**Hot-oil weeding robot for vegetable beds**

**Who needs it**
- Our contract crews weed closely sown vegetables, where hoes cannot reach between plants and hand work costs too much.
- They need an autonomous field robot that straddles a bed, finds weeds and kills each with hot canola oil.
- Crews service it at the field edge with hand tools.
- Volume: 6 a year.

**Field**
- Wheel tracks 2,032 mm apart; bed tops 1,700 mm wide and up to 200 mm high.
- Seedlings up to 20 mm tall while weeding. When travelling, clear a 180 mm crop on the straddled bed.
- Ruts and clods of 30 mm either way, with every wheel still loaded.
- 10% slopes in loose soil.
- Turn round and enter the next bed from a 5 m headland.

**Work**
- Treat a band at least 1,300 mm wide, in cells no more than 8 mm across.
- 0.5 m/s weeding, 1 m/s travelling.
- Oil at 160 °C; 200 L usable on board.
- 48 V system; 3 hours at an average of 2,500 W.
- One supervisor rides along (1,000 N).

**Limits**
- 4.0 m long, 2.8 m wide, 2.8 m high, wheels straight.
- 1,900 kg with fuel, before weeding oil and supervisor.
- Sun, dust and rain.
- An emergency stop to ISO 13850 at each corner and at the seat. It must end motion, heating and oil pressure.

**Cost**
- Parts and labour under $150,000 a machine.

**Maker**
- A small farm-machinery builder with machining, welding, sheet and tube work and assembly. Local suppliers offer castings, forgings, mouldings, composites, gears, heat treatment, coatings and electronics.

**Design reasoning**

## What the field asks of each wheel

The machine is estimated at 1,600 kg. For 200 L of usable oil it carries about 230 L, or 212 kg, since the last 30 L stay in the tank. With the supervisor it stands at 1,914 kg, or 478 kg a wheel on average. I take 0.1 for rolling resistance in loose soil and 0.1 for the slope. At the 1,900 kg limit, loaded to 2,214 kg, that is 4.3 kN, or 407 N m at each of four 750 mm tyres. With two driven wheels it would be 814 N m each, so all four are driven.

The tracks leave 332 mm between bed tops. A 190 mm tyre rated at 690 kg fits. For strength I use that rating times 2.5, or 17 kN, and a side push of 1.4 kN from a bed shoulder.

## Turning in 5 m

Front steering at 45° swings the rear axle on a 2,440 mm radius, so a half-turn ends 4,880 mm over instead of 2,032 mm. I steer all four wheels through ±95°. At about 50° the machine turns on the spot inside a 4.5 m circle, set by the tank. At 90° it steps sideways to the next bed.

The frame is only 1,300 mm long and the wheels stand outside it. A turning leg sweeps about 440 mm, and the frame is 570 mm from its axis.

## Steering and springing

Each steering axis passes through the middle of its tyre, so there is no scrub offset. Turning a standing tyre at its full rating needs about 0.8 × 6.8 kN × 67 mm = 364 N m. A 2.4 N m motor on a 200:1 hollow reducer gives 2.4 × 200 × 0.85 = 408 N m.

A crossed roller bearing carries the leg. The reducer gives torque only, through six 12 mm dowels on which the kingpin slides. If only two of them bear at the 900 N m peak, shear is 900 / 0.033 / 2 / 113 mm² = 121 MPa.

A stiff frame on rigid legs would lift a wheel over a rut, and a rocking axle would cross the crop. So each steering box hangs on parallel arms, 372 mm between pins, which keep the axis upright. They swing ±7.5°, or ±48 mm. The 88 N/mm spring acts at 300 mm against the wheel's 372 mm, which makes 57 N/mm at the wheel.

## Driving without growing wider

A motor and reducer in line with the axle, outboard, would make the machine 2 × (1,016 + 120 + 312) = 2,896 mm wide. Instead they lie across above the tyre, and a duplex chain runs down a leg outside the wheel.

The 4.8 N m motor gives 4.8 × 40 × 2.5 × 0.88 = 422 N m and 30 rpm, or 1.18 m/s. The chain pulls 5.5 kN rated and 10.5 kN peak, against 57.8 kN. A roller takes up wear in four settings. In a stop, the 8 N m spring brake and the drive's losses put up to 8 × 40 × 2.5 / 0.88 = 909 N m, more than the motor's peak, on the roller's strand, which then pulls 12 kN. On the last setting the strand bends 37° round the roller and pushes it with 2 × 12 × sin 18.3° = 7.5 kN, while friction under the post's M12 screw holds only about 0.15 × 38 = 5.7 kN. So the post stands 2 mm deep in a seat milled into the leg plate. Less the post's chamfer, the seat's edge could take the whole push at 7,500 / (30 × 1.5) = 167 MPa, of 6061's 275. The push also tips the post with 7.5 kN × 32.5 mm = 244 N m; whether its screw and thread bear that has to be worked out before release. The axle runs in two 32008 taper roller bearings, greased and sealed.

## Eight-millimetre cells from eighteen-millimetre valves

A 180 °C cartridge valve has a coil 18.4 mm wide. Two staggered banks would give cells of at least 9.2 mm. Three banks at 19.05 mm give 6.35 mm and leave 0.65 mm between coils.

One block across the bed would need a very deep gallery, and one fault would scrap it all. I use eight modules of 29 lanes: 232 × 6.35 = 1,473 mm. A block is 198 mm long on a 184 mm pitch, so modules hang alternately before and behind one beam. At 0.5 m/s a 6.35 mm cell lasts 12.7 ms, and the valve needs 3 ms. The cameras look 520 mm ahead of the beam, which leaves the front modules about 0.9 s to decide.

## A hood that follows the bed

Nozzles, cameras and lamps share one hood on two profile rails. Two self-locking 1,500 N actuators move it 250 mm. A hood fixed to them would dig in when the wheels sink, so it hangs in slots and can ride up 70 mm on two skids, more than the 48 mm of suspension.

## Heating and emptying the oil

Using 200 L, or 184 kg, in 3 hours means 0.017 kg/s × 2.2 kJ/kg K × 140 K = 5.2 kW. That is 15.7 kWh a shift, too much for the battery and above the generator's 3.9 kW. A 12 kW propane heater does it. The generator feeds the charger and 250 W in each spray module.

Oil circulates through the header and back past a 4 bar valve, so it stays hot between shots. Cut-outs open at 170 °C. The 1.4 m stainless header grows about 1.7 mm at each foot, and its slots allow 2.5 mm.

A normally open valve dumps the pressure at any stop, and a 6 bar relief valve guards the heater. Both blow into a vessel of cold oil, so the hot oil of one stop does not reach the plastic tank.

## Power and wiring

The shift needs 2.5 kW × 3 h = 7.5 kWh. A 150 Ah battery holds 7.2 kWh, so I take 200 Ah, 9.6 kWh. The drive's cables pass the steering through a 34 mm bore. Looms and lagged hoses hang with slack and slide through the hood's roof. The electrical locker has a welded floor, and each cable through it has its own hole in a rubber seal.

## Six machines a year, no tooling

The cost aim rules out castings: patterns for left and right legs would serve twelve of each a year. Legs and steering boxes are built of laser-cut 6061 plates, milled where they locate; the legs' walls are sawn bar. Aluminium also keeps the unsprung mass down.

The frame is sawn S355 tube, mostly 50 × 50 × 3, with 6 mm walls behind the lower arms. It is welded, its pin holes are reamed in line, and then it is painted. Panels are laser-cut 5052. Hubs, axles and nozzles are turned; spray blocks are milled from bar. Motors, reducers, bearings, valves, heater, pump, generator and controllers are bought.

## Building and mending it

The frame comes first, then the hood from below, then the four corners as finished modules, then plant, electrics, panels and tank. A corner comes off at its pins, with a hoist ring on each box. Chain covers have their own short screws and leave the case standing. A door reaches pump and filter. Valve coils slip off without opening the oil circuit.

## Check against the brief

- **Track:** met, 2,032 mm.
- **Treated band and cells:** met, 1,473 mm and 6.35 mm.
- **Bed height:** met at 200 mm; fully lowered, the skids hang 2 mm above such a bed and touch it as the tyres settle. On lower beds they hang clear and the jets fall further, so accuracy there is to be tested.
- **Seedlings:** met on a firm bed, where the lowest screw heads pass 24 mm above it. In loose soil the skids may sink by more than the 4 mm to spare; to be tested, with deeper skids if they do.
- **Travelling clearance:** met at ride height, 252 mm under the skids. At full bump 204 mm remain, less what the tyres settle, which is to be measured. Over 24 mm, the hood must lift higher.
- **Ruts:** met on level ground. Emptying the tank moves the right rear corner about 24 mm. With the spring set at half a tank, 36 mm of travel remains. On a 10% slope a shift of 6 × 57 = 342 N a wheel takes the 6 mm to spare, and tank, heater and battery stand high, so I expect a miss there. The shift has to be worked out, and travel or spring rate raised to suit.
- **Slope:** not shown; 422 N m against 407 is only 4% over, on an assumed soil. The pull is to be measured in the crews' soil. If it is higher, the drive needs a larger ratio, for which 1.18 m/s leaves room.
- **Headland:** met, 4.5 m.
- **Speed:** travelling met, 1.18 m/s. Weeding at 0.5 m/s is within drive and valve speed; finding and killing weeds at that pace is to be tested.
- **Oil:** 250 L less 30 L left by the level switch is 220 L, met. 160 °C at the nozzles is to be tested.
- **Run time:** met, 9.6 kWh against 7.5.
- **Supervisor:** 1,000 N bends the seat's two upper outriggers, even unbraced, to 1,000 × 310 / 2 / 5,020 = 31 MPa of 355; seat and welds are to be load-tested.
- **Size:** met, 3,603 × 2,537 × 2,518 mm.
- **Mass:** met on the 1,600 kg estimate; corner weights are to be measured.
- **Weather:** to be tested.
- **Stops:** five buttons cut drives, heaters and pump and open the dump valve. Assessment to ISO 13850 is to be done.
- **Cost:** not costed; parts and labour have to be priced before release. Untooled plate and tube, and bought drives, serve it.
- **Service:** filter, valve coils and chain come off with hand tools. A corner also needs a hoist; the crews must say if they have one.

Weak spots, all still open:

- The burner keeps up with about eleven open nozzles, 5% of the band. Denser weeds mean slower travel than 0.5 m/s, or a larger burner; the buyer hasn't yet been asked how dense they get.
- The legs reach about 40 mm over the next bed, 70 mm above it, and the wheel encoders nearly 80 mm, 115 mm above it, so a taller outer row there gets brushed. Unless the buyer agrees to that, the legs must become thinner and the encoders move inboard.
- The lower lugs' welds may see about 270 MPa of S355's 355 with a tyre against a bed shoulder, an estimate still to be tested. That is only 1.3 to yield, for a load that returns bed after bed with a rider aboard, so a safe life is missed. Before release it has to be worked out how hard and how often the shoulders push, how the push divides between the two lugs and the tube walls behind them, and what lugs and welds then pass a fatigue calculation. They will be larger and add some weight; the model doesn't have them.

design.py (build123d, millimetres) builds the pieces and their assembly, and ends with product, the parts list, where each made piece names the folder of its shop programs. Part 1 of 7:

FILE: design.py
"""Hot-oil weeding robot: four steered and driven wheels, a lifting hood with 232 nozzles.

The seat end is the front (-y), the driver's left is +x, the origin is on the ground amid the steering axes.
Sizes come first, then the layout of each sub-assembly in its order of assembly, then the pieces.
Each screw of the layout gives the pieces that it passes their clearance holes, and the last one its thread.
Screws without a lock nut go in with threadlocker, but for the earth screws; the wheel nuts are held by their cones.
The walls, plates and covers of the chain cases are bedded in sealant, which also fills their seams.
The electrical locker's floor, kerbs, gear plate and shelf are welded tight all round, and its panels and hatch are bedded in sealant.
"""
import math
from collections import defaultdict, namedtuple
from dataclasses import dataclass, field, replace

from build123d import *


# ---------------------------------------------------------------- axes
TRACK, WHEELBASE = 2032, 2440
STEER_RANGE, LIFT_RANGE = 95, 250
TYRE_D, TYRE_W, LUGS, LUG_H = 750, 190, 18, 19  # 7.00-16 R-1
RIM_D, RIM_FLANGE_D, RIM_W, DISC_T = 406, 438, 152, 6  # 16 x 6 in
STUD_CIRCLE, STUDS, WHEEL_PILOT = 139.7, 5, 80  # 5 on 5.5 in
AXLE_Z = TYRE_D / 2

# ---------------------------------------------------------------- frame
TUBE, LIGHT = 50, 25
S50, S40, S25 = (TUBE, TUBE, 3), (40, 40, 3), (LIGHT, LIGHT, 2)  # depth in the plane of the mitres, width, wall
R50, R40 = (TUBE, LIGHT, 3), (40, LIGHT, 2)
H50 = (TUBE, TUBE, 6)  # heavy wall behind the lower arms' lugs, which take 4.3 times the force at the tyre
FRAME_X, FRAME_Y, FRAME_LOW, DECK_Z, ROOF_Z = 1160, 650, 595, 1285, 2460
POST_X, POST_Y = FRAME_X - TUBE / 2, FRAME_Y - TUBE / 2
INNER_X, INNER_Y = FRAME_X - TUBE, FRAME_Y - TUBE
SILL_Z, SILL_TOP, RAIL_Z, RAIL_UNDER = FRAME_LOW + TUBE / 2, FRAME_LOW + TUBE, DECK_Z - TUBE / 2, DECK_Z - TUBE
EAVE_Z, EAVE_UNDER = ROOF_Z - TUBE / 2, ROOF_Z - TUBE
CROSS_X, GUIDE_X = FRAME_X - LIGHT / 2, INNER_X + LIGHT / 2  # the two layers of a side truss
STAR_Z, STAR_RISE, GUIDE_LOW = 928, 284, 495
MID_POST_X, DECK_BEARER_X = 210, 400
DECK_TONGUES_X = [(980, 906), (854, -980)]  # where the deck laps the rear cross rail, clear of the inner strut and the towers
BACK_Y, CANOPY_Y, SHELF_Z = -70, -1300, 1925  # cabinets' rear posts, canopy's front rail, low cabinet's top
BACK_FACE, BACK_INNER = BACK_Y + TUBE / 2, BACK_Y - TUBE / 2
RACK_Z, RACK_Y, RACK_END = 1510, (850, 1207), 1830
NOSE_Y = -1165  # where the outriggers end
CRADLE_X, TRAY_X, TRAY_Z = 197.5, -850, 1045
SEAT_X, SEAT_Y, SEAT_SPAN, SEAT_Z, SEAT_REAR = 510, -960, 345, 1385, -760
STEP_Y, STEP_Z = -1420, 1055
SKIN, FLOOR_T, DECK_T, LUG_T, FOOT_T = 2, 4, 3, 12, 4
LAP, ROOT_GAP = 15, 0.5  # of a plate on a tube, and round a tube that it is notched for and welded to

# ---------------------------------------------------------------- steering box, about its axis; the frame is toward +y
BOX_X, BOX_Y, BOX_Z, BOX_TOP, EAR_TOP = 115, 140, 920, 1185, 1280
BOX_T, BASE_T, LID_Z = 12, 19, 1172
BOX_IN, BASE_TOP = BOX_X - BOX_T, BOX_Z + BASE_T
BASE_SCREWS_Y, BASE_DOWELS_Y = range(-112, 113, 56), (-84, 84)
PIN_Y, ARM_L, PIN_Z, PIN_D, ARM_END, ARM_X = 166, 372, (957, 1250), 20, 20, 85.5
SWING = 7.5  # of the arms each way, for 48 of bump and of droop
BUSH_D, BUSH_L, BUSH_FLANGE, BUSH_FLANGE_T, FORK_PLAY = 23, 20, 30, 1.5, 0.5  # ISO 3547 flanged bush; the play is on each side
BUSH_PLAY = 0.1  # E10 once pressed in, with room to swell in the wet
LINK_Y, LINK_Z, LINK_GAP, LINK_LUG_T, TOWER_TOP = 440, 1330, 40, 10, 1378  # the damper's upper eye, in its tower
TOWER_SCREWS_Y, TOWER_BLOCKS_Z, SPINE_Y, SPINE_SCREWS_Z = (475, 510, 545), (1308, 1362), 525, range(1010, 1206, 65)
EYE_D, EYE_BORE, EYE_OUT = 36, 16, 50  # the lower eye stands so far from the box's lower pin
SPRING_D, SPRING_WIRE, SPRING_TURNS, SPRING_SEAT, SPRING_FITTED = 90, 13, 8, 100, 260  # 305 free, 88 N/mm
ARM_SLEEVE, WEB_T, SPRING_WAY = (32, 5), 4, (52, 134)
STEER_STOP, STOP_FINGER, STOP_SLEEVE, STOP_SCREW_X = 100, 24, (24, 5.5), 22
WINDOW_W, WINDOW_H, WINDOW_Z = 208, 178, 1062
STOP_AT, SIGNAL_AT, PLUG_AT, PLUG_CAP_AT = (55, 1133), (58, 1058), [(58, 1022), (58, 975)], (58, 930)
SLEW_BORE, SLEW_D, SLEW_H, SLEW_RACE, SLEW_INNER, SLEW_OUTER = 90, 210, 25, 147.5, 112, 187  # crossed roller bearing
KINGPIN_FLANGE, KINGPIN_BORE, KINGPIN_CIRCLE, KINGPIN_Z, KINGPIN_SPIGOT = 136, 34, 66, (881, 929), 48
KINGPIN_FLOAT, DRIVE_PIN_D, DRIVE_PIN_L, DRIVE_PIN_HOLE, DRIVE_PIN_VENT = 1, 12, 40, 12.1, 6  # it slides on six dowels that stand half in the reducer's flange
DRIVE_PIN_Z = KINGPIN_Z[1] + KINGPIN_FLOAT - DRIVE_PIN_L / 2
CYCLO_D, CYCLO_PILOT, CYCLO_CIRCLE, CYCLO_H, CYCLO_OFFSET, STEER_RATIO = 192, 156, 175, 72, 82, 200
Motor = namedtuple("Motor", "flange circle pilot shaft reach body brake encoder")
STEER_MOTOR = Motor(80, 90, 70, 19, 30, 96, 32, 20)  # 750 W
DRIVE_MOTOR = Motor(110, 130, 95, 19, 36, 130, 40, 22)  # 1.5 kW

# ---------------------------------------------------------------- left leg, about its axle: x outboard, outlines in (y, z)
LEG_IN, LEG_T, CASE_W, OUTER_T, NOSE_T, WALL_T = 120, 15, 60, 6, 12, 15
CASE_IN, CASE_OUT = LEG_IN + LEG_T, LEG_IN + LEG_T + CASE_W
LEG_TOP, LEG_REAR, FOOT_Z, TOP_FRONT, TOP_INBOARD, CHEEK_X, BELLY_Z = 500, 200, -105, -147, -170, -211, 425
BROW, NOSE_HIGH, NOSE_LOW, CHIN = (-285, LEG_TOP), (-380, 450), (-380, 365), (-332, 294.5)
TOE, HEEL, NAPE = (-60, FOOT_Z), (120, FOOT_Z), (LEG_REAR, LEG_TOP)
SEAM_Y, SEAM_HIGH, SEAM_LOW, GUSSET_Y, GUSSET_LOW = -107, 357, (60, 125), 60, 262
CHAIN_PITCH, CHAIN_ROLLER, CHAIN_ROWS, CHAIN_LINKS, TEETH = 19.05, 12.07, 19.46, 70, (10, 25)  # ISO 606 12B-2
CHAIN_SPAN, CHAIN_LEAN, CHAIN_X, TOOTH_W, LINK_HALF = 497, 36, 167.5, 10.8, 8
SPROCKET_HUB, SET_SCREW_Z = (40, -28, 15.5), -22  # of the small sprocket, about the middle of the chain
RIB_Y, RIB_T, RIB_END, RIB_DEEP, RIB_HEEL = 80, 20, -85, 58, 71
ROLLER_D, ROLLER_BUSH, ROLLER_POST_L, ROLLER_GRIP, WASHER_T, CHAIN_SLACK, WHEEL_ENCODER_H = 44, (30, 34, 20), 55, 41, 3, 1.5, 42
TAKE_UP = [(170, -58), (200, -40), (170, -22), (200, -4)]  # the tension roller's holes, along the line of centres from the drive and across it
ROLLER_SEAT = 2  # the roller's post stands so deep in the leg plate, which keeps it from sliding
PLANET_D, PLANET_L, PLANET_PILOT, PLANET_CIRCLE, PLANET_SHAFT, DRIVE_RATIO = 118, 120, 80, 100, 25, 40
TAPER_BORE, TAPER_D, TAPER_W, TAPER_X = 40, 68, 19, (42, 132)  # 32008
SEAL_BORE, SEAL_D, SEAL_W = 50, 72, 8  # DIN 3760
HOUSING_X, HOUSING_D, HOUSING_FLANGE, HOUSING_CIRCLE, HOUSING_PILOT = 30, 88, 138, 114, 84
HUB_X, HUB_D = (-24, 14, 28), 168
HUB_SEAT, HUB_SEAT_X, COLLAR_D, SEAL_RING_L = 45, (-2, 22), 62, 20
NUT_CONE = (14, 19.5)  # the 60 degree seat of a wheel nut, its small and large diameter
CONE_DEPTH = (NUT_CONE[1] - NUT_CONE[0]) / 2 / math.tan(math.radians(30))
HUB_FLATS, SPROCKET_FLATS = 36, 32  # the hexagons that carry the wheel's torque
NUT_THREAD, NUT_PITCH, NUT_H, SPROCKET_END = 30, 1.5, 7, 183  # KM6

# ---------------------------------------------------------------- flange bearing UCFL205
UCFL_A = 130  # length of the flange
UCFL_W = 68  # width of the flange
UCFL_E = 99  # bolt spacing
UCFL_HOLE = 16  # bolt hole
UCFL_G = 14  # flange thickness
UCFL_HUB = 27  # height of the housing
UCFL_I = 16  # height of the bearing's middle
UCFL_BORE = 25  # shaft diameter
UCFL_SEAT = 52  # ball seat of the insert
UCFL_B = 34.1  # inner ring's length
UCFL_SHORT = 14.3  # inner ring from the middle to its short end
UCFL_BO = 17  # insert's outer ring width
UCFL_RIM = 33.7  # inner ring's outside
UCFL_GRUB = 6  # two grub screws, 120 degrees apart
UCFL_KEY = 3  # hexagon key for them
UCFL_END = 5  # grub screws from the long end

# ---------------------------------------------------------------- spray hood, raised
HOOD_X, HOOD_Y, HOOD_Z, HOOD_T = 1054, (-500, 500), (730, 1170), 5
HOOD_IN = HOOD_X - HOOD_T
END_WALL_Z, SKIRT_LOW, END_SKIRT_LOW, SKIRT_T, STRIP_W = 850, 370, 570, 3, 30
GUIDE_RAIL_Z, GUIDE_RAIL_L, CARRIAGE_Z, CARRIAGE_H = 850, 660, (850, 1090), 40  # size 25 profile rail
RAIL_SEAT, SHIM_T = (23.2, 2), 3  # the milled seat's width and depth; the shim is chosen from 1 to 5 to suit the welded frame
RAIL_X = INNER_X + RAIL_SEAT[1]
RAIL_HOLES = range(-300, 301, 60)
LIFT_Z, LIFT_EYE, HANGER_T = (845, 1200), 46, 15
FLOAT, FLOAT_SLEEVE, FLOAT_PLAY, FLOAT_WASHER_T = 70, (16, 2.8), 1, 2.5  # the hood hangs in slots, and rides up so far on its skids
BEAM = (60, 60, 4)
ARRAY_Y, NOZZLE_Z, CAMERA_LEAD, CAMERA_Z = 250, 480, 520, 1120
LANE, LANES, MODULES = 6.35, 29, 8
BLOCK_L, BLOCK_H, UPPER_L, UPPER_H, UPPER_Y, UPPER_STEP, PAD_T = 198, 34, 150, 50, (-50, 11), (7, 60), 10
BANK_Y, BANK_Z, BANK_DIP, BANK_REACH = 7, 11, 6, 12  # level banks: where their axes meet the risers, their slope, and how far out the face is
TOP_BANK_Z, TOP_BANK_RISE, TOP_BANK_REACH = 8.2, 50, 24
GALLERY_Z, GALLERY_D, PORT_DEPTH, DUCT_D, RISER_D, FEED_DUCT_D, FEED_OFFSET = 16.5, 7.3, 7, 1.5, 2, 1.3, 2.95
SEAT_D, SEAT_DEPTH, SEAT_LEAD, NOSE_ROOM = 3, 10.3, 0.2, 0.7  # the reamed bore that a valve's nose seals in, its 30 degree lead-in, and the room left under the nose
PASSAGE_D, INLET_Z, RISER_Y, CROSSING_Z, PROBE_Y, HEATER_AT, HEATER_D = 7, 47, -29, 68, -3, (-16, 55), 9.5
MOUNT_X, MOUNT_Z, FEED_D, FEED_WALL, FEED_R, FEED_OUT, FITTING_L = 45, 74, 9.5, 1, 24, 172, 20
MODULE_OFFSET, ARRAY_BEAM_Z = BEAM[0] / 2 + PAD_T + UPPER_Y[1], NOZZLE_Z + 92
HEADER, HEADER_L, BOSS_D, BOSS_L, LAGGING_T = (40, 40, 4), 1400, 22, 12, 8
HEADER_Z = ARRAY_BEAM_Z + BEAM[1] / 2 + PAD_T + FLOOR_T + HEADER[1] / 2
BOARD_W, BOARD_H, BOARD_T, BOARD_HOLES, BOARD_Z = 160, 90, 1.6, (150, 80), 1030
BANK_SOCKET_X, SOCKET_Y, COVER_DEEP, COVER_HALF = (-46, 0, 46), 36, 64, 80
COVER_L, COVER_BRIM, GASKET_T, LOOM_D = 1520, 108, 3, 6
SKID_X, SKID_T, SHOE_W, SKID_DROP, SCREEN_Y, SCREEN_Z = 830, 10, 100, 28, 200, (485, 680)
ROOF_RIB, ROOF_RIB_X, ROOF_VENT_X, ROOF_SCREWS_X, HOOD_BRIM = (15, 15, 2), (-500, 0, 500), range(-750, 751, 500), range(-1000, 1001, 400), 30
SLIDE_SLEEVE, SLIDE_PLAY, HEADER_GROWTH = (12, 1.5), 0.3, 2.5  # each foot of the hot header slides outward under its washer

# ---------------------------------------------------------------- what the frame carries
TANK_X, TANK_Y, TANK_R, TANK_L, SADDLE_PITCH, SADDLE_T, SADDLE_BASE_T, BEARER_SPAN = -835, 1550, 325, 900, 500, 4, 8, 240
TANK_Z = RACK_Z + TUBE / 2 + SADDLE_BASE_T + SADDLE_T + TANK_R
TANK_RETURN_Y, TANK_LEVEL_Y, TANK_LOW = -130, 130, 110  # two more ports in its floor; the pump stops with 30 L left
BOTTLE_D, BOTTLE_H, BOTTLE_Y = 305, 1105, (-1122, -812)
BOTTLE_TURNS, BOTTLE_SOCKET, BOTTLE_SOCKET_H, YOKE_T = (0, 40), (300, 4), 15, 8
SOCKET_DRAIN = 20  # lets the rain out from under each cylinder
YOKE_ROOM, LINER_T, LINER_LIP, CHOCK_SLIDE, CHOCK_SCREWS = 6, 4, (8, 1.5), 3, (342, 56)  # room on each side of a cylinder; rubber edging; a chock slides so far each way
GENERATOR_AT, GENERATOR_SIZE = (-463, -932), (455, 535, 535)
STACK_AT, STACK_D, CLAMP_Z = (-1193, -712, 1620), 76, (1702, 1853)
GAUGES, SIGHT_AT, HATCH_AT, HATCH_SIZE = [(-271, 2000), (-174, 2000), (-77, 2000)], (-109, 2263), (-203, 1823), (352, 203)
GAUGE_HOLES, HINGE_X, HINGE_HOLES, HINGE_T, KNUCKLE_D, LATCH_UP = (66, 53, 53), (-116, 116), [(11.5, y) for y in (-22, 0, 22)], 1.2, 5.2, 22
DOOR_AT, DOOR_SIZE, LOUVRE_SIZE, BURNER_AIR_AT, LOCKER_AIR_AT = (-320, 1650), (550, 610), (400, 200), (-830, 1480), (-350, 1420)
SIDE_PANEL_LOW, SEAT_STOP_AT, VENT_AT, CANOPY_LEAD_AT = 1720, (890, 1680), (225, -440), (1050, 1520)
HEATER_PLACE, FLUE_AT, ANTENNA_AT, GAS_INLET_AT, MAINS_INLET_AT = (-810, -348), (-810, -230), (570, -350), (-190, 1500), (200, 1610)
HOT_HOLE, COLD_HOLE, PUMP_HOLE, DECK_HOLE, DIVIDER_HOLE, BLOW_OFF_AT = (-86, -140), (-200, -330), (-505, -335), (-950, 60), (-250, 1590), (-490, 2070)
STARTER_AT, DECK_BOX_AT, BUFFER_AT = (-930, 490), (-1088, 75), (-660, 400)
LOOM_X, LOOM_SCREWS_X, LOOM_Y = range(120, 961, 140), range(50, 1031, 140), -150
Way = namedtuple("Way", "hole dx dy d")  # where a cable of diameter d passes the locker's floor
CORNER_WAYS = [[Way(hole, -10, 0, 16), Way(hole, 10, 0, 14), Way(hole, 0, -14, 6)] for hole in (0, 2, 4, 6)]  # drive, steering, stop button
CAMERA_WAYS, LIFT_WAYS = [Way(5, 9 * (k - 1.5), 0, 6) for k in range(4)], [Way(6, 0, 17, 7), Way(5, 0, -17, 7)]
VALVE_WAY, DATA_WAY, HEATER_WAY = Way(1, -6, 0, 14), Way(1, 9, 0, 7), Way(3, 0, 0, 14)
PUMP_WAY, STARTER_WAY, MAINS_WAY = Way(1, 0, 18, 9), Way(2, 0, 17, 5), Way(3, 0, -18, 15)
LOOM_WAYS = [*(w for ways in CORNER_WAYS for w in ways), *CAMERA_WAYS, *LIFT_WAYS, VALVE_WAY, DATA_WAY, HEATER_WAY, PUMP_WAY, STARTER_WAY, MAINS_WAY]
CANOPY_LEADS, DIVIDER_LEADS = [(-8, 0, 12), (0, 11, 5), (8, 0, 9)], [(5, 0, 7), (-6, 0, 5)]  # x, y and d of each line in its grommet
HOT_HOSES, BLOW_OFF_HOSES = [(0, 15, 28), (0, -16, 24)], [(-10, 0, 16), (10, 0, 16)]
FLOOR_WAY, HOT_WAY, WIDE_WAY, PANEL_WAY, COVER_WAY = 60, 70, 48, 40, 34  # holes for grommets
ELBOW_HOLE, ELBOW_STUB, ELBOW_DROP, ELBOW_TAIL, ELBOW_NUT_H = 22, 26, 24, 55, 8  # G1/2 bulkhead elbow of the suction line, about the floor's underside
ISOLATOR_AT, ISOLATOR_HOLE, LOCKER_HATCH_AT, LOCKER_HATCH_SIZE = (190, 1450), 55, (680, 1425), (740, 250)
TAG_T, TOOTHED_T, EARTH_BOSS = 0.8, 0.7, (20, 12)

# ================================================================ placing
X, Y, Z = Vector(1, 0, 0), Vector(0, 1, 0), Vector(0, 0, 1)
ON_FLOOR, HANGING = (Align.CENTER, Align.CENTER, Align.MIN), (Align.CENTER, Align.CENTER, Align.MAX)
COARSE = {3: 0.5, 4: 0.7, 5: 0.8, 6: 1, 8: 1.25, 10: 1.5, 12: 1.75, 14: 2, 16: 2}
CLEARANCE = {3: 3.2, 4: 4.5, 5: 6, 6: 7, 8: 9, 10: 11, 12: 13.5, 14: 16, 16: 16.5}
RIVET_NUTS = {5: (7, 10, 11), 6: (9, 12, 12.5)}  # hole, countersunk head, length as set
SLEEVE_PLAY = 0.25
G_EIGHTH, G_QUARTER, G_HALF = (9.73, 0.907), (13.16, 1.337), (20.96, 1.814)  # ISO 228
PORT_THREAD, NOZZLE_THREAD, PANEL_THREAD = (8, 0.75), (5, 0.5), (22, 1.5)  # ISO 261


def at(origin, z=Z, x=None):
    """A place from its origin and the ways of its own z and x."""
    z = Vector(z).normalized()
    return Location(Plane(origin, x_dir=(X if abs(z.X) < 0.9 else Y) if x is None else x, z_dir=z))


def side(x, y=0, z=0):
    """A place whose own x and y are the parent's y and z."""
    return at((x, y, z), X, Y)


def front(x, y, z):
    """A place whose own x and y are the parent's x and z."""
    return at((x, y, z), -Y, X)


def polar(r, degrees):
    return r * math.cos(math.radians(degrees)), r * math.sin(math.radians(degrees))


def rectangle(x0, x1, y0, y1):
    return [(x0, y0), (x1, y0), (x1, y1), (x0, y1)]


def centred(w, h):
    return rectangle(-w / 2, w / 2, -h / 2, h / 2)


def spots(place, points, z=0):
    return [place * Pos(x, y, z) for x, y in points]


def circle_of(d, count, start=0):
    return [polar(d / 2, start + 360 * k / count) for k in range(count)]


def reflected(v, axis):
    return v - axis * (2 * v.dot(axis))


def mirrored(place, axis, flat):
    """The mirror image of a place, for a piece that is symmetric about its own xy (flat) or xz plane."""
    p = Plane(place)
    return at(reflected(p.origin, axis), reflected(p.z_dir, axis) * (-1 if flat else 1), reflected(p.x_dir, axis))


def beside(points, gap):
    """The open polyline that runs at a gap to the left of another."""
    ways = [(Vector(b) - Vector(a)).normalized() for a, b in zip(points, points[1:])]
    normals = [Z.cross(w) for w in ways]
    pairs = zip(normals[:1] + normals, normals + normals[-1:])
    return [tuple(Vector(p) + (m + n) * (gap / (1 + m.dot(n))))[:2] for p, (m, n) in zip(points, pairs)]


@dataclass
class Fit:
    """Copies of one piece that go in at one stage."""
    piece: str
    places: list
    ways: list  # where each comes from
    body: str = ""
    flat: bool = False
    joins: dict = field(default_factory=dict)  # other piece: kind of join, wherever they touch
    parts: list = field(default_factory=list)  # the other parts of the same bought unit
    shank: tuple = None  # diameter, pitch (0 for a plain hole of that diameter), length, grip, pieces passed, pieces tapped
    words: dict = field(default_factory=dict)


def fit(piece, places, way=None, body="", mirror="", flat=False, parts=(), words=None, **joins):
    """Without a way, each copy comes along its own z. mirror: the axes across which there are further copies."""
    places = [places] if isinstance(places, Location) else list(places)
    ways = [Plane(p).z_dir if way is None else Vector(way) for p in places]
    for axis in ({"x": X, "y": Y}[letter] for letter in mirror):
        places, ways = places + [mirrored(p, axis, flat) for p in places], ways + [reflected(w, axis) for w in ways]
    partners = {other: kind for kind, others in joins.items() for other in others.split(", ")}
    return Fit(piece, places, ways, body, flat, partners, [Fit(name, places, ways, on, flat) for name, on in parts], None, words or {})


def sheet(piece, places, way, **more):
    return fit(piece, places, way, flat=True, **more)


def screws(piece, places, grip, through, into="", travel=0, **more):
    """Screws named by their size, with the length that they clamp."""
    d, length = (int(n) for n in piece.split(" M")[-1].split("x"))
    return replace(fit(piece, places, words={"travel": travel or length + 5}, **more), shank=(d, COARSE[d], length, grip, through.split(", "), into.split(", ")))


def bolted(piece, places, grip, through, room=3, **more):
    """Screws with a nut on the far end of their grip."""
    bolts = screws(piece, places, grip, through, **more)
    d, _, length, *_ = bolts.shank
    return [bolts, fit(f"Lock nut M{d}", [p * Pos(0, 0, -grip) * Rot(180, 0, 0) for p in bolts.places], words={"travel": length - grip + room})]


def nutted(piece, places, grip, through, into, **more):
    """Screws into a wall that is too thin for a thread: first their blind rivet nuts, then the screws."""
    item = screws(piece, places, grip, through, **more)
    d = item.shank[0]
    nuts = fit(f"Rivet nut M{d}", [p * Pos(0, 0, -grip) for p in item.places], words={"travel": 20}, crimp=into)  # set by folding their necks
    return replace(nuts, shank=(RIVET_NUTS[d][0], 0, 0, FLOOR_T, into.split(", "), [])), item


def threaded(piece, places, thread, length, into, **more):
    """Fittings that screw into a piece by their own thread."""
    return replace(fit(piece, places, **more), shank=(*thread, length, 0, [], [into]))


def passing(item, d, grip, through, into="", length=0):
    """Gives a pin, bush or rivet its plain holes: right through the pieces in its grip, and blind in the one that it ends in."""
    return replace(item, shank=(d, 0, length, grip, through.split(", "), into.split(", ")))


def dowels(piece, places, grip, through, into, **more):
    """Dowels named by their size, driven in flush."""
    d, length = (int(n) for n in piece.split()[-1].split("x"))
    return passing(fit(piece, places, words={"travel": length + 5}, press=into, **more), d, grip, through, into, length)


Cut = namedtuple("Cut", "section length mitres place")
CUT_LIST = {}


def member(piece, section, a, b, across, way, ends=(None, None), shifts=((0, 0, 0),), **more):
    """A sawn length from a to b, mitred about across. An end is square, or cut by a normal, or by a plane (point, normal)."""
    a, b = Vector(a), Vector(b)
    along = (b - a).normalized()
    depth, points, mitres = across.cross(along), [], []
    for point, end in zip((a, b), ends):
        on, normal = end if isinstance(end, tuple) else (point, along if end is None else end)
        points.append(a + along * ((on - a).dot(normal) / along.dot(normal)))
        mitres.append(round(-math.degrees(math.atan(normal.dot(depth) / normal.dot(along))), 2) + 0)
    place = at(points[0], along, depth)
    CUT_LIST[piece] = Cut(section, round((points[1] - points[0]).length, 2), mitres, place)
    return fit(piece, [(s if isinstance(s, Location) else Pos(*s)) * place for s in shifts], way, **more)


def sleeves(piece, section, length, places, through, **more):
    """Sawn sleeves that stand on their places, in holes of the piece that they pass, so that a bolt clamps solid metal."""
    CUT_LIST[piece] = Cut(section, length, (0, 0), Location())
    return replace(fit(piece, places, words={"travel": length + 5}, **more), shank=(section[0] + SLEEVE_PLAY, 0, 0, -length, [through], []))


def flank(piece, toward):
    """The plane of a member's face that looks toward a way."""
    cut = CUT_LIST[piece]
    p = Plane(cut.place)
    normal = p.x_dir * math.copysign(1, p.x_dir.dot(toward))
    return p.origin + normal * (cut.section[0] / 2), normal


PLACES, SHANKS, BODIES, JOINS = defaultdict(list), defaultdict(list), defaultdict(list), []


def install(fits, base=Location(), right=False, corner="", body=""):
    """Puts a sub-assembly into the product, mirrored for the right side, and gives its steps."""
    steps, turn = [], Location((0, 0, 0), tuple(base.orientation))
    for item in fits:
        stages = defaultdict(list)
        for k, (place, way) in enumerate(zip(item.places, item.ways)):
            place = base * (mirrored(place, X, item.flat) if right else place)
            way = tuple(round(v, 5) + 0 for v in (turn * Pos(reflected(way, X) if right else way)).position)
            for part in (item, *item.parts):
                PLACES[part.piece].append(place)
                copy = f"{part.piece}-{len(PLACES[part.piece])}"
                stages[way, k if item.parts else 0].append(copy)
                if (part.body or body) not in ("", "frame"):
                    BODIES[f"{corner} {part.body or body}".strip()].append(copy)
                JOINS.extend((copy, other, kind) for other, kind in part.joins.items())
            if item.shank:
                *size, through, into = item.shank
                for piece in through + into:
                    SHANKS[piece].append((place, *size, piece in into))
        steps += [{"put": copies, **({} if {"in_place", "path"} & set(item.words) else {"from": way, "travel": 300}), **item.words} for (way, _), copies in stages.items()]
    return steps


def group(name, steps, way, travel):
    return [{"group": name, "steps": steps}, {"put": ["@" + name], "from": tuple(way), "travel": travel}]


# ================================================================ layout: the welded frame (MIG)
ARM_POST_X, LAP_Y = TRACK / 2 - BOX_X + BOX_T / 2, -INNER_Y + LIGHT / 2
FRAME_PIN_Y = -WHEELBASE / 2 + PIN_Y + ARM_L
SEAT_SIDES, SEAT_PAIR = (SEAT_X - SEAT_SPAN / 2, SEAT_X + SEAT_SPAN / 2), [(0, 0, 0), (SEAT_SPAN, 0, 0)]
NOSE_MID, SHELF_RAIL_Z, TRAY_TOP = NOSE_Y + LIGHT / 2, SHELF_Z - TUBE / 2, TRAY_Z + TUBE / 2
OUTRIGGERS = [(-CRADLE_X, SILL_Z), (CRADLE_X, SILL_Z), (SEAT_SIDES[0], SILL_Z), (-CRADLE_X, TRAY_Z), (TRAY_X, TRAY_Z), *((x, RAIL_Z) for x in SEAT_SIDES)]
UPPER_POSTS = {"Cabinet front post": (-POST_X, -POST_Y), "Cabinet rear post": (-POST_X, BACK_Y), "Centre front post": (0, -POST_Y),
               "Centre rear post": (0, BACK_Y), "Canopy front post": (POST_X, -POST_Y), "Canopy rear post": (POST_X, BACK_Y)}
BEARERS = [(TANK_X + s * BEARER_SPAN / 2, 0, 0) for s in (-1, 1)]
FLOOR_Z = DECK_Z + FLOOR_T
KERB_Z, OVER_KERB = DECK_Z + R40[0] / 2, 2 * R40[0]
SADDLE_BOLTS, SEAT_BOLTS = centred(BEARER_SPAN, SADDLE_PITCH), centred(SEAT_SPAN, 280)

FRAME = [
    # end trusses
    member("Corner post", H50, (POST_X, -POST_Y, FRAME_LOW), (POST_X, -POST_Y, RAIL_UNDER), Y, Z, mirror="xy"),
    member("Sill", S50, (-INNER_X, -POST_Y, SILL_Z), (INNER_X, -POST_Y, SILL_Z), Y, -Y, mirror="y", weld="Corner post"),
    member("Mid post", S50, (MID_POST_X, -POST_Y, SILL_TOP), (MID_POST_X, -POST_Y, RAIL_UNDER), Y, Z, mirror="xy", weld="Sill"),
    member("Lug rail", H50, (ARM_POST_X + TUBE / 2, -POST_Y, PIN_Z[0]), (INNER_X, -POST_Y, PIN_Z[0]), Y, -Y, mirror="xy", weld="Corner post"),
    member("Arm post", H50, (ARM_POST_X, -POST_Y, PIN_Z[0] - TUBE / 2), (ARM_POST_X, -POST_Y, RAIL_UNDER), Y, -Y, mirror="xy", weld="Lug rail"),
    sheet("Post cap", Pos(ARM_POST_X, -POST_Y, PIN_Z[0] - (TUBE + H50[2]) / 2), -Z, mirror="xy", words={"travel": 60}, weld="Arm post"),
    member("Cross rail", S50, (-POST_X, -POST_Y, RAIL_Z), (POST_X, -POST_Y, RAIL_Z), Z, Z, (X - Y, X + Y), mirror="y", weld="Corner post, Mid post, Arm post"),
    member("Upper brace", S40, (600, -FRAME_Y + 20, RAIL_UNDER), (ARM_POST_X - TUBE / 2, -FRAME_Y + 20, 1020), Y, -Y, (Z, X), mirror="xy", weld="Cross rail, Arm post"),
    member("Lower brace", S25, (1150, LAP_Y, 890), (330, LAP_Y, 615), Y, Y, mirror="xy", weld="Corner post, Sill"),
    member("Knee brace", R40, (1095, LAP_Y, 630), (880, LAP_Y, 800), Y, Y, (None, flank("Lower brace", -Z)), mirror="xy", weld="Lower brace, Sill"),
    # side trusses
    *(member(name, S50, (POST_X, -POST_Y, RAIL_Z), (POST_X, POST_Y, RAIL_Z), Z, Z, (X + Y, X - Y), [Rot(0, 0, a)], weld="Corner post, Cross rail") for name, a in (("Locker side rail", 0), ("Side rail", 180))),
    *(member("Guide post", (TUBE, LIGHT, 0), (GUIDE_X, 0, GUIDE_LOW), (GUIDE_X, 0, RAIL_UNDER), X, way, shifts=[Rot(0, 0, a)], weld="Side rail, Locker side rail") for a, way in ((0, X), (180, -X))),
    member("Waist bar", S25, (GUIDE_X, TUBE / 2, STAR_Z), (GUIDE_X, INNER_Y, STAR_Z), X, X, mirror="xy", weld="Guide post, Corner post"),
    member("Long diagonal", R40, (CROSS_X, -INNER_Y, STAR_Z - STAR_RISE), (CROSS_X, INNER_Y, STAR_Z + STAR_RISE), X, X, (Y, Y), mirror="x", weld="Corner post, Guide post"),
    member("Half diagonal", R40, (CROSS_X, -INNER_Y, STAR_Z + STAR_RISE), (CROSS_X, 0, STAR_Z), X, X, (Y, flank("Long diagonal", Z)),
           [(0, 0, 0), Pos(0, 0, 2 * STAR_Z) * Rot(180, 0, 0)], mirror="x", weld="Corner post, Long diagonal"),
    member("Star post", S25, (CROSS_X, 0, STAR_Z + 28.5), (CROSS_X, 0, RAIL_UNDER), X, X, mirror="x", weld="Side rail, Locker side rail, Guide post"),
    member("Middle rail", S50, (-INNER_X, BACK_Y, RAIL_Z), (INNER_X, BACK_Y, RAIL_Z), Z, Z, weld="Side rail, Locker side rail"),
    member("Deck bearer", R50, (DECK_BEARER_X, BACK_FACE, RAIL_Z), (DECK_BEARER_X, INNER_Y, RAIL_Z), X, Z, mirror="x", weld="Middle rail, Cross rail"),
    sheet("Lift hanger", side(HOOD_X + LIFT_EYE + HANGER_T / 2, BACK_Y, LIFT_Z[1]), -Z, mirror="x", words={"travel": 60}, weld="Middle rail"),
    sheet("Arm lug", [side(TRACK / 2 + s * (BOX_X - LUG_T / 2), FRAME_PIN_Y, z) for s in (-1, 1) for z in PIN_Z], -Y, mirror="xy", weld="Cross rail, Arm post, Corner post"),
    # cabinets and canopy
    *[member(name, S50, (x, y, DECK_Z), (x, y, EAVE_UNDER), Y, Z, weld="Cross rail" if y < BACK_Y else "Side rail, Locker side rail" if x else "Middle rail") for name, (x, y) in UPPER_POSTS.items()],
    sheet("Heater floor", Pos(0, 0, DECK_Z + FLOOR_T / 2), Z, weld="Cross rail, Middle rail"),
    sheet("Battery floor", Pos(0, 0, DECK_Z + FLOOR_T / 2), Z, weld="Cross rail, Middle rail, Locker side rail, Heater floor"),
    member("Locker kerb", R40, (TUBE / 2, LIGHT / 2 - FRAME_Y, KERB_Z), (INNER_X, LIGHT / 2 - FRAME_Y, KERB_Z), Y, Z, weld="Cross rail, Centre front post, Canopy front post"),
    member("Divider kerb", R40, (-LIGHT / 2, -INNER_Y, KERB_Z + FLOOR_T), (-LIGHT / 2, BACK_INNER, KERB_Z + FLOOR_T), X, Z, weld="Battery floor, Centre front post, Centre rear post"),
    member("Shelf rail", S50, (TUBE / 2, -POST_Y, SHELF_RAIL_Z), (INNER_X, -POST_Y, SHELF_RAIL_Z), Y, Z, shifts=[(0, 0, 0), (0, BACK_Y + POST_Y, 0)], weld=", ".join(UPPER_POSTS)),
    member("Cabinet tie", S50, (0, -INNER_Y, SHELF_RAIL_Z), (0, BACK_INNER, SHELF_RAIL_Z), X, Z, shifts=[(0, 0, 0), Pos(POST_X, BACK_INNER - INNER_Y) * Rot(0, 0, 180)], weld=", ".join(UPPER_POSTS)),
    sheet("Locker shelf", Pos(0, 0, SHELF_Z + DECK_T / 2), Z, weld="Shelf rail, Cabinet tie"),
    sheet("Gear plate", front(0, BACK_FACE + DECK_T / 2, 0), Y, weld="Centre rear post, Canopy rear post, Middle rail, Shelf rail"),
    sheet("Rear deck", Pos(0, 0, DECK_Z + DECK_T / 2), Z, weld="Side rail, Locker side rail, Deck bearer, Cross rail, Middle rail, Gear plate"),
    member("Rear eave", S50, (-POST_X, BACK_Y, EAVE_Z), (POST_X, BACK_Y, EAVE_Z), Z, Z, (X + Y, X - Y), weld=", ".join(UPPER_POSTS)),
    member("Right eave", S50, (-POST_X, -POST_Y, EAVE_Z), (-POST_X, BACK_Y, EAVE_Z), Z, Z, (X - Y, X + Y), weld="Rear eave, Cabinet front post, Cabinet rear post"),
    member("Left eave", S50, (POST_X, CANOPY_Y, EAVE_Z), (POST_X, BACK_Y, EAVE_Z), Z, Z, (X + Y, X - Y), weld="Rear eave, Canopy front post, Canopy rear post"),
    member("Front eave", S50, (-POST_X, -POST_Y, EAVE_Z), (INNER_X, -POST_Y, EAVE_Z), Z, Z, (X - Y, None), weld="Right eave, Left eave, Cabinet front post, Centre front post"),
    member("Roof tie", S50, (0, -INNER_Y, EAVE_Z), (0, BACK_INNER, EAVE_Z), Z, Z, weld="Front eave, Rear eave"),
    member("Canopy side rail", S50, (0, CANOPY_Y, EAVE_Z), (0, -FRAME_Y, EAVE_Z), Z, Z, (X - Y, None), weld="Front eave"),
    member("Canopy front rail", S50, (0, CANOPY_Y, EAVE_Z), (POST_X, CANOPY_Y, EAVE_Z), Z, Z, (X - Y, X + Y), weld="Canopy side rail, Left eave"),
    member("Canopy strut", S40, (0, -FRAME_Y, 1775), (0, CANOPY_Y + 8, EAVE_UNDER), X, X, (Y, Z), [(0, 0, 0), (POST_X, 0, 0)], weld="Centre front post, Canopy front post, Canopy side rail, Left eave"),
    member("Canopy diagonal", S25, (TUBE / 2, -POST_Y, 2385), (495, -POST_Y, SHELF_Z), Y, -Y, (X, Z), weld="Centre front post, Shelf rail"),
    member("Raked strut", S50, (POST_X, BACK_FACE, 2360), (POST_X, 618, DECK_Z), X, X, (Y, Z), mirror="x", weld="Cabinet rear post, Canopy rear post, Side rail, Locker side rail"),
    member("Inner strut", S40, (880, BACK_Y, EAVE_UNDER), (880, POST_Y, DECK_Z), X, Y, (Z, Z), weld="Rear eave, Cross rail"),
    sheet("Stack bracket", side(STACK_AT[0] + STACK_D / 2 + FLOOR_T / 2, STACK_AT[1], CLAMP_Z[0]), -Y, weld="Cabinet front post"),
    # tank rack
    member("Rack side", S50, (POST_X, 480, RACK_Z), (POST_X, RACK_Y[1], RACK_Z), X, X, (flank("Raked strut", Y), (Y * (RACK_Y[1] + TUBE / 2), Y)), mirror="x", weld="Raked strut"),
    member("Rack brace", S40, (FRAME_X - 20, 1170, RACK_Z - TUBE / 2), (FRAME_X - 20, FRAME_Y, 1060), X, X, (Z, Y), mirror="x", weld="Rack side, Corner post"),
    member("Rack beam", S50, (-INNER_X, 0, RACK_Z), (INNER_X, 0, RACK_Z), Z, Z, shifts=[(0, y, 0) for y in RACK_Y], weld="Rack side"),
    member("Rack tie", S50, (0, RACK_Y[0] + TUBE / 2, RACK_Z), (0, RACK_Y[1] - TUBE / 2, RACK_Z), X, Z, shifts=BEARERS, weld="Rack beam"),
    member("Tank bearer", S50, (0, RACK_Y[1] + TUBE / 2, RACK_Z), (0, RACK_END, RACK_Z), X, Z, shifts=BEARERS, weld="Rack beam"),
    sleeves("Bearer sleeve", (14, 2.5), TUBE, spots(Pos(TANK_X, TANK_Y, RACK_Z - TUBE / 2), SADDLE_BOLTS), "Tank bearer", weld="Tank bearer"),
    # cylinder cradle, generator tray, seat pedestal and step
    member("Outrigger", R50, (0, -FRAME_Y, 0), (0, NOSE_Y, 0), X, -Y, shifts=[(x, 0, z) for x, z in OUTRIGGERS], weld="Sill, Cross rail, Upper brace, Mid post"),
    member("Cradle rail", R50, (-CRADLE_X + LIGHT / 2, NOSE_MID, SILL_Z), (CRADLE_X - LIGHT / 2, NOSE_MID, SILL_Z), Y, -Y, weld="Outrigger"),
    sheet("Cradle floor", Pos(0, BOTTLE_Y[0], SILL_TOP + FLOOR_T / 2), -Y, weld="Cradle rail, Outrigger"),
    member("Cylinder socket", BOTTLE_SOCKET, (0, 0, 0), (0, 0, BOTTLE_SOCKET_H), Y, Z, shifts=[(0, y, SILL_TOP + FLOOR_T) for y in BOTTLE_Y], weld="Cradle floor"),
    member("Low step", R50, (CRADLE_X + LIGHT / 2, NOSE_MID, SILL_Z), (SEAT_SIDES[0] - LIGHT / 2, NOSE_MID, SILL_Z), Y, -Y, weld="Outrigger"),
    member("Cradle post", S25, (-CRADLE_X, NOSE_MID, SILL_TOP), (-CRADLE_X, NOSE_MID, TRAY_Z - TUBE / 2), Y, -Y, weld="Outrigger"),
    member("Tray rail", R50, (TRAY_X + LIGHT / 2, NOSE_MID, TRAY_Z), (-CRADLE_X - LIGHT / 2, NOSE_MID, TRAY_Z), Y, Z, shifts=[(0, 0, 0), (0, 440, 0)], weld="Outrigger"),
    sheet("Generator tray", Pos(*GENERATOR_AT, TRAY_TOP + DECK_T / 2), Z, weld="Tray rail"),
    sheet("Cylinder yoke", Pos(0, BOTTLE_Y[1], TRAY_TOP + YOKE_T / 2), -Y, weld="Mid post, Outrigger"),
    member("Pedestal rail", R50, (SEAT_SIDES[0] + LIGHT / 2, NOSE_MID, RAIL_Z), (SEAT_SIDES[1] - LIGHT / 2, NOSE_MID, RAIL_Z), Y, -Y, weld="Outrigger"),
    member("Inner seat brace", R40, (SEAT_SIDES[0], -1135, RAIL_UNDER), (SEAT_SIDES[0], -690, SILL_TOP), X, X, (Z, Z), weld="Outrigger"),
    member("Outer seat brace", R40, (SEAT_SIDES[1], -1135, RAIL_UNDER), (SEAT_SIDES[1], -FRAME_Y, 625), X, X, (Z, Y), weld="Outrigger, Sill"),
    *[member(f"{hand} step arm", S25, (x, -1000, STEP_Z - LIGHT / 2), (x, STEP_Y + LIGHT, STEP_Z - LIGHT / 2), X, -Y, (flank(f"{hand} seat brace", -Y), None), weld=f"{hand} seat brace")
      for hand, x in zip(("Inner", "Outer"), SEAT_SIDES)],
    member("Step post", S25, (SEAT_SIDES[0], -1045, SILL_TOP), (SEAT_SIDES[0], -1045, STEP_Z - LIGHT), X, -Y, weld="Outrigger, Inner step arm"),
    member("Step bar", R50, (SEAT_SIDES[0] - LIGHT / 2, STEP_Y + LIGHT / 2, STEP_Z), (SEAT_SIDES[1] + LIGHT / 2, STEP_Y + LIGHT / 2, STEP_Z), Y, -Y, weld="Inner step arm, Outer step arm"),
    fit("Tube cap", [*(front(x, NOSE_Y - SKIN / 2, z) for x, z in OUTRIGGERS), *(at((x + s * (LIGHT + SKIN) / 2, STEP_Y + LIGHT / 2, STEP_Z), X * s) for x, s in zip(SEAT_SIDES, (-1, 1)))], weld="Outrigger, Step bar"),
    member("Step stay", S25, (SEAT_SIDES[0], NOSE_Y - SKIN, 1238), (SEAT_SIDES[0], STEP_Y + 24, STEP_Z + TUBE / 2), X, Z, (Y, Z), SEAT_PAIR, weld="Tube cap, Step bar"),
    member("Seat riser", S25, (0, 0, DECK_Z), (0, 0, SEAT_Z), X, Z, shifts=[(x, y, 0) for x in SEAT_SIDES for y in (NOSE_MID, SEAT_REAR)], weld="Outrigger"),
    member("Seat rail", S25, (SEAT_SIDES[0], NOSE_Y + LIGHT, SEAT_Z - LIGHT / 2), (SEAT_SIDES[0], SEAT_REAR - LIGHT / 2, SEAT_Z - LIGHT / 2), X, Z, shifts=SEAT_PAIR, weld="Seat riser"),
    sleeves("Seat rail sleeve", (14, 2.5), LIGHT, spots(Pos(SEAT_X, SEAT_Y, SEAT_Z - LIGHT), SEAT_BOLTS), "Seat rail", weld="Seat rail"),
]

# ================================================================ layout: steering box and its arms
CYCLO_TOP = BASE_TOP + CYCLO_H
STEER_MOTOR_AT = Pos(0, CYCLO_OFFSET, CYCLO_TOP)
BOX_FACE, BOX_FLANK = front(0, -BOX_Y - SKIN, 0), side(BOX_X)
STOP_R = BOX_Y + BOX_T / 2
DRIVE_PINS = circle_of(KINGPIN_CIRCLE, 6)

STEERING_BOX = [
    sheet("Box base", Pos(0, 0, BOX_Z + BASE_T / 2), Z),
    fit("Steering reducer case", Pos(0, 0, BASE_TOP), parts=[("Steering reducer output", "leg"), ("Steering reducer input", "steering rotor")]),
    fit("Drive pin", spots(at((0, 0, DRIVE_PIN_Z), -Z), DRIVE_PINS), body="leg", words={"travel": DRIVE_PIN_L}, press="Steering reducer output"),
    screws("Cap screw M8x30", spots(Pos(0, 0, BASE_TOP + 14), [polar(CYCLO_CIRCLE / 2, a) for a in (30, 150, 210, 240, 270, 300, 330)]), 14, "Steering reducer case", "Box base"),
    # The slewing bearing alone carries the leg: the kingpin centres it before it is screwed down, and slides on the reducer's drive pins
    fit("Slewing bearing outer ring", at((0, 0, BOX_Z), -Z), parts=[("Slewing bearing inner ring", "leg")]),
    fit("Kingpin", Pos(0, 0, KINGPIN_Z[0]), -Z, "leg"),
    screws("Cap screw M8x30", spots(at((0, 0, BOX_Z - 16), -Z), circle_of(SLEW_OUTER, 12, 15)), 16, "", "Box base"),
    fit("Dust ring", at((0, 0, BOX_Z), -Z), press="Slewing bearing outer ring"),
    fit("Steering encoder", Pos(0, 0, CYCLO_TOP), parts=[("Steering encoder hub", "leg")]),
    screws("Cap screw M4x12", spots(Pos(0, 0, CYCLO_TOP + 4), circle_of(90, 2)), 4, "Steering encoder", "Steering reducer case"),
    fit("Steering motor stator", STEER_MOTOR_AT, parts=[("Steering motor rotor", "steering rotor"), ("Steering motor brake", ""), ("Steering motor encoder", "")]),
    screws("Cap screw M6x20", spots(STEER_MOTOR_AT, circle_of(STEER_MOTOR.circle, 4, 45), 10), 10, "Steering motor stator", "Steering reducer case"),
    sheet("Box side", side(BOX_X - BOX_T / 2, 0, BOX_Z), X, mirror="x"),
    screws("Cap screw M8x25", spots(BOX_FLANK, [(y, BOX_Z + BASE_T / 2) for y in BASE_SCREWS_Y]), BOX_T, "Box side", "Box base", mirror="x"),
    dowels("Dowel 10x30", spots(BOX_FLANK, [(y, BOX_Z + BASE_T / 2) for y in BASE_DOWELS_Y]), BOX_T, "Box side", "Box base", mirror="x"),  # reamed through both plates once they are screwed together
    sheet("Box back", front(0, BOX_Y - BOX_T / 2, BASE_TOP), Y),
    sheet("Box lid", Pos(0, 0, LID_Z), Z),
    screws("Cap screw M6x25", spots(BOX_FLANK, [*((BOX_Y - BOX_T / 2, z) for z in (995, 1045, 1095, 1145)), *((y, LID_Z) for y in (-105, -35, 35, 105))]), BOX_T, "Box side", "Box back, Box lid", mirror="x"),
    sheet("Steering stop", front(0, STOP_R, BOX_Z), Y),
    screws("Cap screw M10x30", at((STOP_SCREW_X, BOX_Y + BOX_T, BOX_Z + BASE_T / 2), Y), BOX_T, "Steering stop", "Box base", mirror="x"),
    sheet("Window cover", side(BOX_X + SKIN / 2, 0, WINDOW_Z), X, mirror="x"),
    screws("Button screw M5x12", spots(side(BOX_X + SKIN, 0, WINDOW_Z), centred(WINDOW_W - 18, WINDOW_H - 18)), SKIN, "Window cover", "Box side", mirror="x"),
]


def in_panel(piece, face, points):
    """Buttons or sockets in a panel, each with its nut behind."""
    return [fit(piece, spots(face, points)), fit("Panel nut", [p * Rot(180, 0, 0) for p in spots(face, points, -SKIN)], words={"travel": 50})]


BOX_FRONT = [sheet("Box front", front(0, -BOX_Y - SKIN / 2, BOX_Z), -Y), *in_panel("Stop button", BOX_FACE, [STOP_AT]), *in_panel("Bulkhead plug", BOX_FACE, PLUG_AT),
             *in_panel("Signal plug", BOX_FACE, [SIGNAL_AT])]
BOX_FRONT_SCREWS = [screws("Button screw M5x12", spots(BOX_FACE, [(BOX_X - BOX_T / 2, z) for z in (948, 1158)]), SKIN, "Box front", "Box side", mirror="x"),
                    fit("Plug cap", spots(BOX_FACE, [PLUG_CAP_AT]))]
RING_AT = at((BOX_X, 102, PIN_Z[1]), X, -Z)
LIFTING_RING = [passing(fit("Hoist ring", RING_AT), CLEARANCE[16], BOX_T, "Box side"), fit("Lock nut M16", RING_AT * Pos(0, 0, -BOX_T) * Rot(180, 0, 0), words={"travel": 30})]

ARM_PINS = [(y, z) for y in (PIN_Y, PIN_Y + ARM_L) for z in PIN_Z]
UPPER_EYE = Vector(0, LINK_Y, LINK_Z)
DAMPER_WAY = (UPPER_EYE - Vector(0, PIN_Y, PIN_Z[0])).normalized()
LOWER_EYE = Vector(0, PIN_Y, PIN_Z[0]) + DAMPER_WAY * EYE_OUT
FORK_X, FORK_OUT, SLEEVE_END = (LINK_GAP + LINK_LUG_T) / 2, LINK_GAP / 2 + LINK_LUG_T, BOX_IN - FORK_PLAY - BUSH_FLANGE_T
SLEEVE_START, TOWER_BAR = FORK_OUT + FORK_PLAY + BUSH_FLANGE_T, (12, LINK_GAP, 0)

# Two lugs, screwed to spacers, reach from the lug rail to over the cross rail; once welded in, they are drilled and reamed in line with the arm lugs
TOWER = [
    member("Tower block", TOWER_BAR, (0, TOWER_SCREWS_Y[0] - 10, 0), (0, TOWER_SCREWS_Y[-1] + 10, 0), X, Z, shifts=[(0, 0, z) for z in TOWER_BLOCKS_Z]),
    member("Tower spine", TOWER_BAR, (0, SPINE_Y, SPINE_SCREWS_Z[0] - 10), (0, SPINE_Y, SPINE_SCREWS_Z[-1] + 10), X, -Y),
    sheet("Link lug", side(FORK_X, *ARM_PINS[3]), X, mirror="x", weld="Cross rail, Lug rail"),
    screws("Cap screw M6x20", spots(side(FORK_OUT), [*((y, z) for y in TOWER_SCREWS_Y for z in TOWER_BLOCKS_Z), *((SPINE_Y, z) for z in SPINE_SCREWS_Z)]),
           LINK_LUG_T, "Link lug", "Tower block, Tower spine", mirror="x"),
]


def arm_frame(web, z, sleeved_pins):
    """Two arms, welded to a web that takes the side force and to the sleeves of their pins."""
    return [sheet(web, Pos(0, PIN_Y, z), Z),
            member("Arm", R50, (ARM_X, PIN_Y - ARM_END, 0), (ARM_X, PIN_Y + ARM_L + ARM_END, 0), X, X, shifts=[(0, 0, z)], mirror="x", weld=web),
            sleeves("Arm sleeve", ARM_SLEEVE, 2 * SLEEVE_END, [side(-SLEEVE_END, y, z) for y in sleeved_pins], "Arm", weld=f"Arm, {web}")]


def pivot_bushes(places):
    return passing(fit("Pivot bush", places, mirror="x", words={"travel": BUSH_L + 3}, press="Arm sleeve, Arm bush"), BUSH_D, 0, "", "Arm sleeve, Arm bush", BUSH_L)


def pivot_pins(points, through):
    """Pins that stand still in their fork, held by a screw and a washer at each end."""
    heads = spots(BOX_FLANK, points)
    return [passing(fit("Pivot pin", heads, words={"travel": 2 * BOX_X + 5}), PIN_D, 2 * BOX_X, through), fit("Large washer M12", heads, mirror="x", words={"travel": 20}),
            screws("Cap screw M12x25", spots(BOX_FLANK, points, WASHER_T), WASHER_T, "", "Pivot pin", mirror="x")]


def eye_bolt(eye, through):
    """A shoulder screw through a fork; its nut tightens on the shoulder, and leaves the eye free."""
    far = at(eye - X * FORK_OUT, -X)
    return [passing(fit("Damper bolt", at(eye - X * FORK_OUT, X), words={"travel": 85}), EYE_BORE, -2 * FORK_OUT, through),
            fit("Large washer M12", far, words={"travel": 22}), fit("Lock nut M12", far * Pos(0, 0, WASHER_T), words={"travel": 20})]


def damper_stroke(swing):
    """How far the damper lengthens when the arms swing up by an angle."""
    pivot = Vector(0, *ARM_PINS[2])
    return (UPPER_EYE - pivot - (LOWER_EYE - pivot).rotate(Axis.X, -swing)).length - (UPPER_EYE - LOWER_EYE).length


UPPER_ARMS = [*arm_frame("Upper arm web", PIN_Z[1], [PIN_Y]),
              sleeves("Arm bush", ARM_SLEEVE, SLEEVE_END - SLEEVE_START, at((SLEEVE_START, *ARM_PINS[3]), X), "Arm", mirror="x", weld="Arm, Upper arm web"),
              pivot_bushes([*spots(side(SLEEVE_END), ARM_PINS[1::2]), at((SLEEVE_START, *ARM_PINS[3]), -X)])]
LOWER_ARMS = [*arm_frame("Arm web", PIN_Z[0], [PIN_Y, PIN_Y + ARM_L]), sheet("Damper ear", side(FORK_X, *ARM_PINS[0]), Z, mirror="x", weld="Arm sleeve, Arm web"),
              pivot_bushes(spots(side(SLEEVE_END), ARM_PINS[::2]))]
# The damper's collar is screwed up or down until the arms lie level under their corner's load
DAMPER = [fit("Damper body", at(LOWER_EYE, DAMPER_WAY), -DAMPER_WAY, "damper", parts=[("Damper rod", "damper rod"), ("Suspension spring", "damper")], words={"travel": 480}),
          *eye_bolt(UPPER_EYE, "Link lug")]
DAMPER_FOOT = eye_bolt(LOWER_EYE, "Damper ear")
UPPER_PIN, LOWER_PIN, BOX_PINS = pivot_pins(ARM_PINS[3:], "Arm lug, Link lug"), pivot_pins(ARM_PINS[2:3], "Arm lug"), pivot_pins(ARM_PINS[:2], "Box side")


# ================================================================ layout: leg, housing and wheel
def on_edge(a, b, z, inset=0):
    """The point at height z of the leg's edge from a to b, moved in from it."""
    point = Vector(a) + (Vector(b) - Vector(a)) * ((z - a[1]) / (b[1] - a[1]))
    return tuple(point + Z.cross((Vector(b) - Vector(a)).normalized()) * inset)[:2]


def shin(z, inset=0):
    return on_edge(NOSE_LOW, TOE, z, inset)


def calf(z, inset=0):
    return on_edge(HEEL, NAPE, z, inset)


def pitch_radius(teeth):
    return CHAIN_PITCH / 2 / math.sin(math.pi / teeth)


STRAND_SLOPE = math.degrees(math.asin((pitch_radius(TEETH[1]) - pitch_radius(TEETH[0])) / CHAIN_SPAN))
DRIVE_AT = polar(CHAIN_SPAN, 90 + CHAIN_LEAN)
DOWN_CHAIN = -Vector(0, *DRIVE_AT).normalized()
CASE_MID, HEAD_Z, FOOT_MID, WALL = CASE_IN + CASE_W / 2, LEG_TOP - WALL_T / 2, FOOT_Z + WALL_T / 2, (WALL_T, CASE_W, 0)
SHIN_OUT = (Vector(0, *shin(0)) - Vector(0, *shin(0, 1))).normalized()
FOOT_TOP, HEAD_UNDER = (Z * (FOOT_Z + WALL_T), Z), (Z * (LEG_TOP - WALL_T), Z)
LEG_POSTS = {"Nose plate": [*((-125, z) for z in (383, 419, 455)), (-185, 432), (-358, 440)], "Front chain cover": [(-115, 335), (35, 128)], "Rear chain cover": [(-88, 365)]}
LEG_BOLTS = {
    "Nose plate": [(-155, HEAD_Z), (-225, HEAD_Z), shin(345, WALL_T / 2), shin(278, WALL_T / 2)],
    "Gusset plate": [(80, HEAD_Z), (182, HEAD_Z), *(calf(z, WALL_T / 2) for z in (455, 400, 350, 282))],
    "Hub plate": [shin(-15, WALL_T / 2), shin(-72, WALL_T / 2), (-25, FOOT_MID), (85, FOOT_MID), calf(-65, WALL_T / 2), calf(100, WALL_T / 2)],
    "Front chain cover": [shin(235, WALL_T / 2), shin(28, WALL_T / 2)],
    "Rear chain cover": [(-88, HEAD_Z), (40, HEAD_Z), calf(140, WALL_T / 2), calf(240, WALL_T / 2)],
}
WALLS = "Foot wall, Front wall, Rear wall, Head wall"
WALL_SCREWS = [(5, FOOT_MID), (55, FOOT_MID), shin(60, WALL_T / 2), shin(180, WALL_T / 2), calf(30, WALL_T / 2), calf(315, WALL_T / 2), (-200, HEAD_Z), (0, HEAD_Z)]
TIE_RODS = [(-170, 480), (-170, 425), (-322, 322), (170, 462)]
TOP_SCREWS_Y, TOP_DOWELS_Y = (-107, -20, 20, 110, 155), (-65, 132)
STOP_TURN = STEER_STOP + math.degrees(math.asin((STOP_FINGER + STOP_SLEEVE[0]) / 2 / STOP_R))  # from the box's stop to each sleeve on the leg
LEG_WIRE_AT, GLAND_AT, CAP_TURN = (30, 455), (95, 92), 35


def on_drive(x, z=X):
    return at((x, *DRIVE_AT), z, DOWN_CHAIN)


def on_axle(x, z=X):
    return at((x, 0, 0), z, DOWN_CHAIN)


def outer_plate(piece):
    """A plate of the chain case, bolted through the walls into the leg plate, or a cover on short screws of its own."""
    t, length = (NOSE_T, 85) if piece == "Nose plate" else (SKIN if "cover" in piece else OUTER_T, 75)
    item, (on_walls, on_posts) = sheet(piece, side(CASE_OUT + t / 2), X), (spots(side(CASE_OUT + t), points.get(piece, ())) for points in (LEG_BOLTS, LEG_POSTS))
    if "cover" in piece:
        return [item, screws("Button screw M6x12", on_walls + on_posts, t, piece, WALLS)]
    return [item, screws(f"Cap screw M6x{length}", on_walls, t + CASE_W, f"{piece}, {WALLS}", "Leg plate"), screws("Cap screw M6x20", on_posts, t, piece)]


def stop_sleeves(toward):
    """Two sleeves on the top plate meet the box's stop just beyond the steering's range; the holes for the other end's legs are blanked. toward: the frame's side, along y."""
    places, spare = (spots(Pos(0, 0, LEG_TOP + LEG_T), [polar(STOP_R, 90 * end + s * STOP_TURN) for s in (-1, 1)]) for end in (toward, -toward))
    return [sleeves("Stop sleeve", STOP_SLEEVE, BOX_T, places, ""), screws("Cap screw M12x25", [p * Pos(0, 0, BOX_T) for p in places], BOX_T, "", "Top plate"),
            screws("Set screw M12x12", spare, 0, "", "Top plate")]


HOUSING_END, NIPPLE_X = TAPER_X[1] + SEAL_W + 1, 80
NIPPLE_AT = at(X * NIPPLE_X - DOWN_CHAIN * (HOUSING_D / 2), -DOWN_CHAIN, X)
ROLLER_AT, *SPARE_HOLES = spots(on_drive(CASE_IN), TAKE_UP)
ROLLER_L = ROLLER_POST_L - FORK_PLAY
CHAIN_CASE = [
    sheet("Leg plate", side(LEG_IN + LEG_T / 2), X),
    member("Tie rod", (16, 0), (CHEEK_X, 0, 0), (LEG_IN, 0, 0), Z, -X, shifts=[(0, y, z) for y, z in TIE_RODS]),
    screws("Cap screw M6x25", spots(side(CASE_IN), TIE_RODS), LEG_T, "Leg plate", "Tie rod"),
    fit("Hub housing", on_axle(0), -X),
    screws("Cap screw M10x25", spots(on_axle(LEG_IN - 12, -X), circle_of(HOUSING_CIRCLE, 6)), 12, "Hub housing", "Leg plate"),
    fit("Grease nipple", NIPPLE_AT, words={"travel": 20}),
    # The nut clamps both cones on a spacer that is faced to leave 0.05 of end float; the axle is pressed into the first cone against it
    fit("Taper bearing cup", on_axle(TAPER_X[0] + TAPER_W, -X), parts=[("Taper bearing cone", "wheel")], press="Hub housing"),
    fit("Shaft seal", on_axle(HOUSING_X), -X, press="Hub housing"),
    fit("Bearing spacer", on_axle(0), body="wheel"),
    fit("Axle", on_axle(0), -X, "wheel"),
    fit("Taper bearing cup", on_axle(TAPER_X[1] - TAPER_W), parts=[("Taper bearing cone", "wheel")], press="Hub housing"),
    fit("Seal ring", on_axle(TAPER_X[1]), body="wheel"),
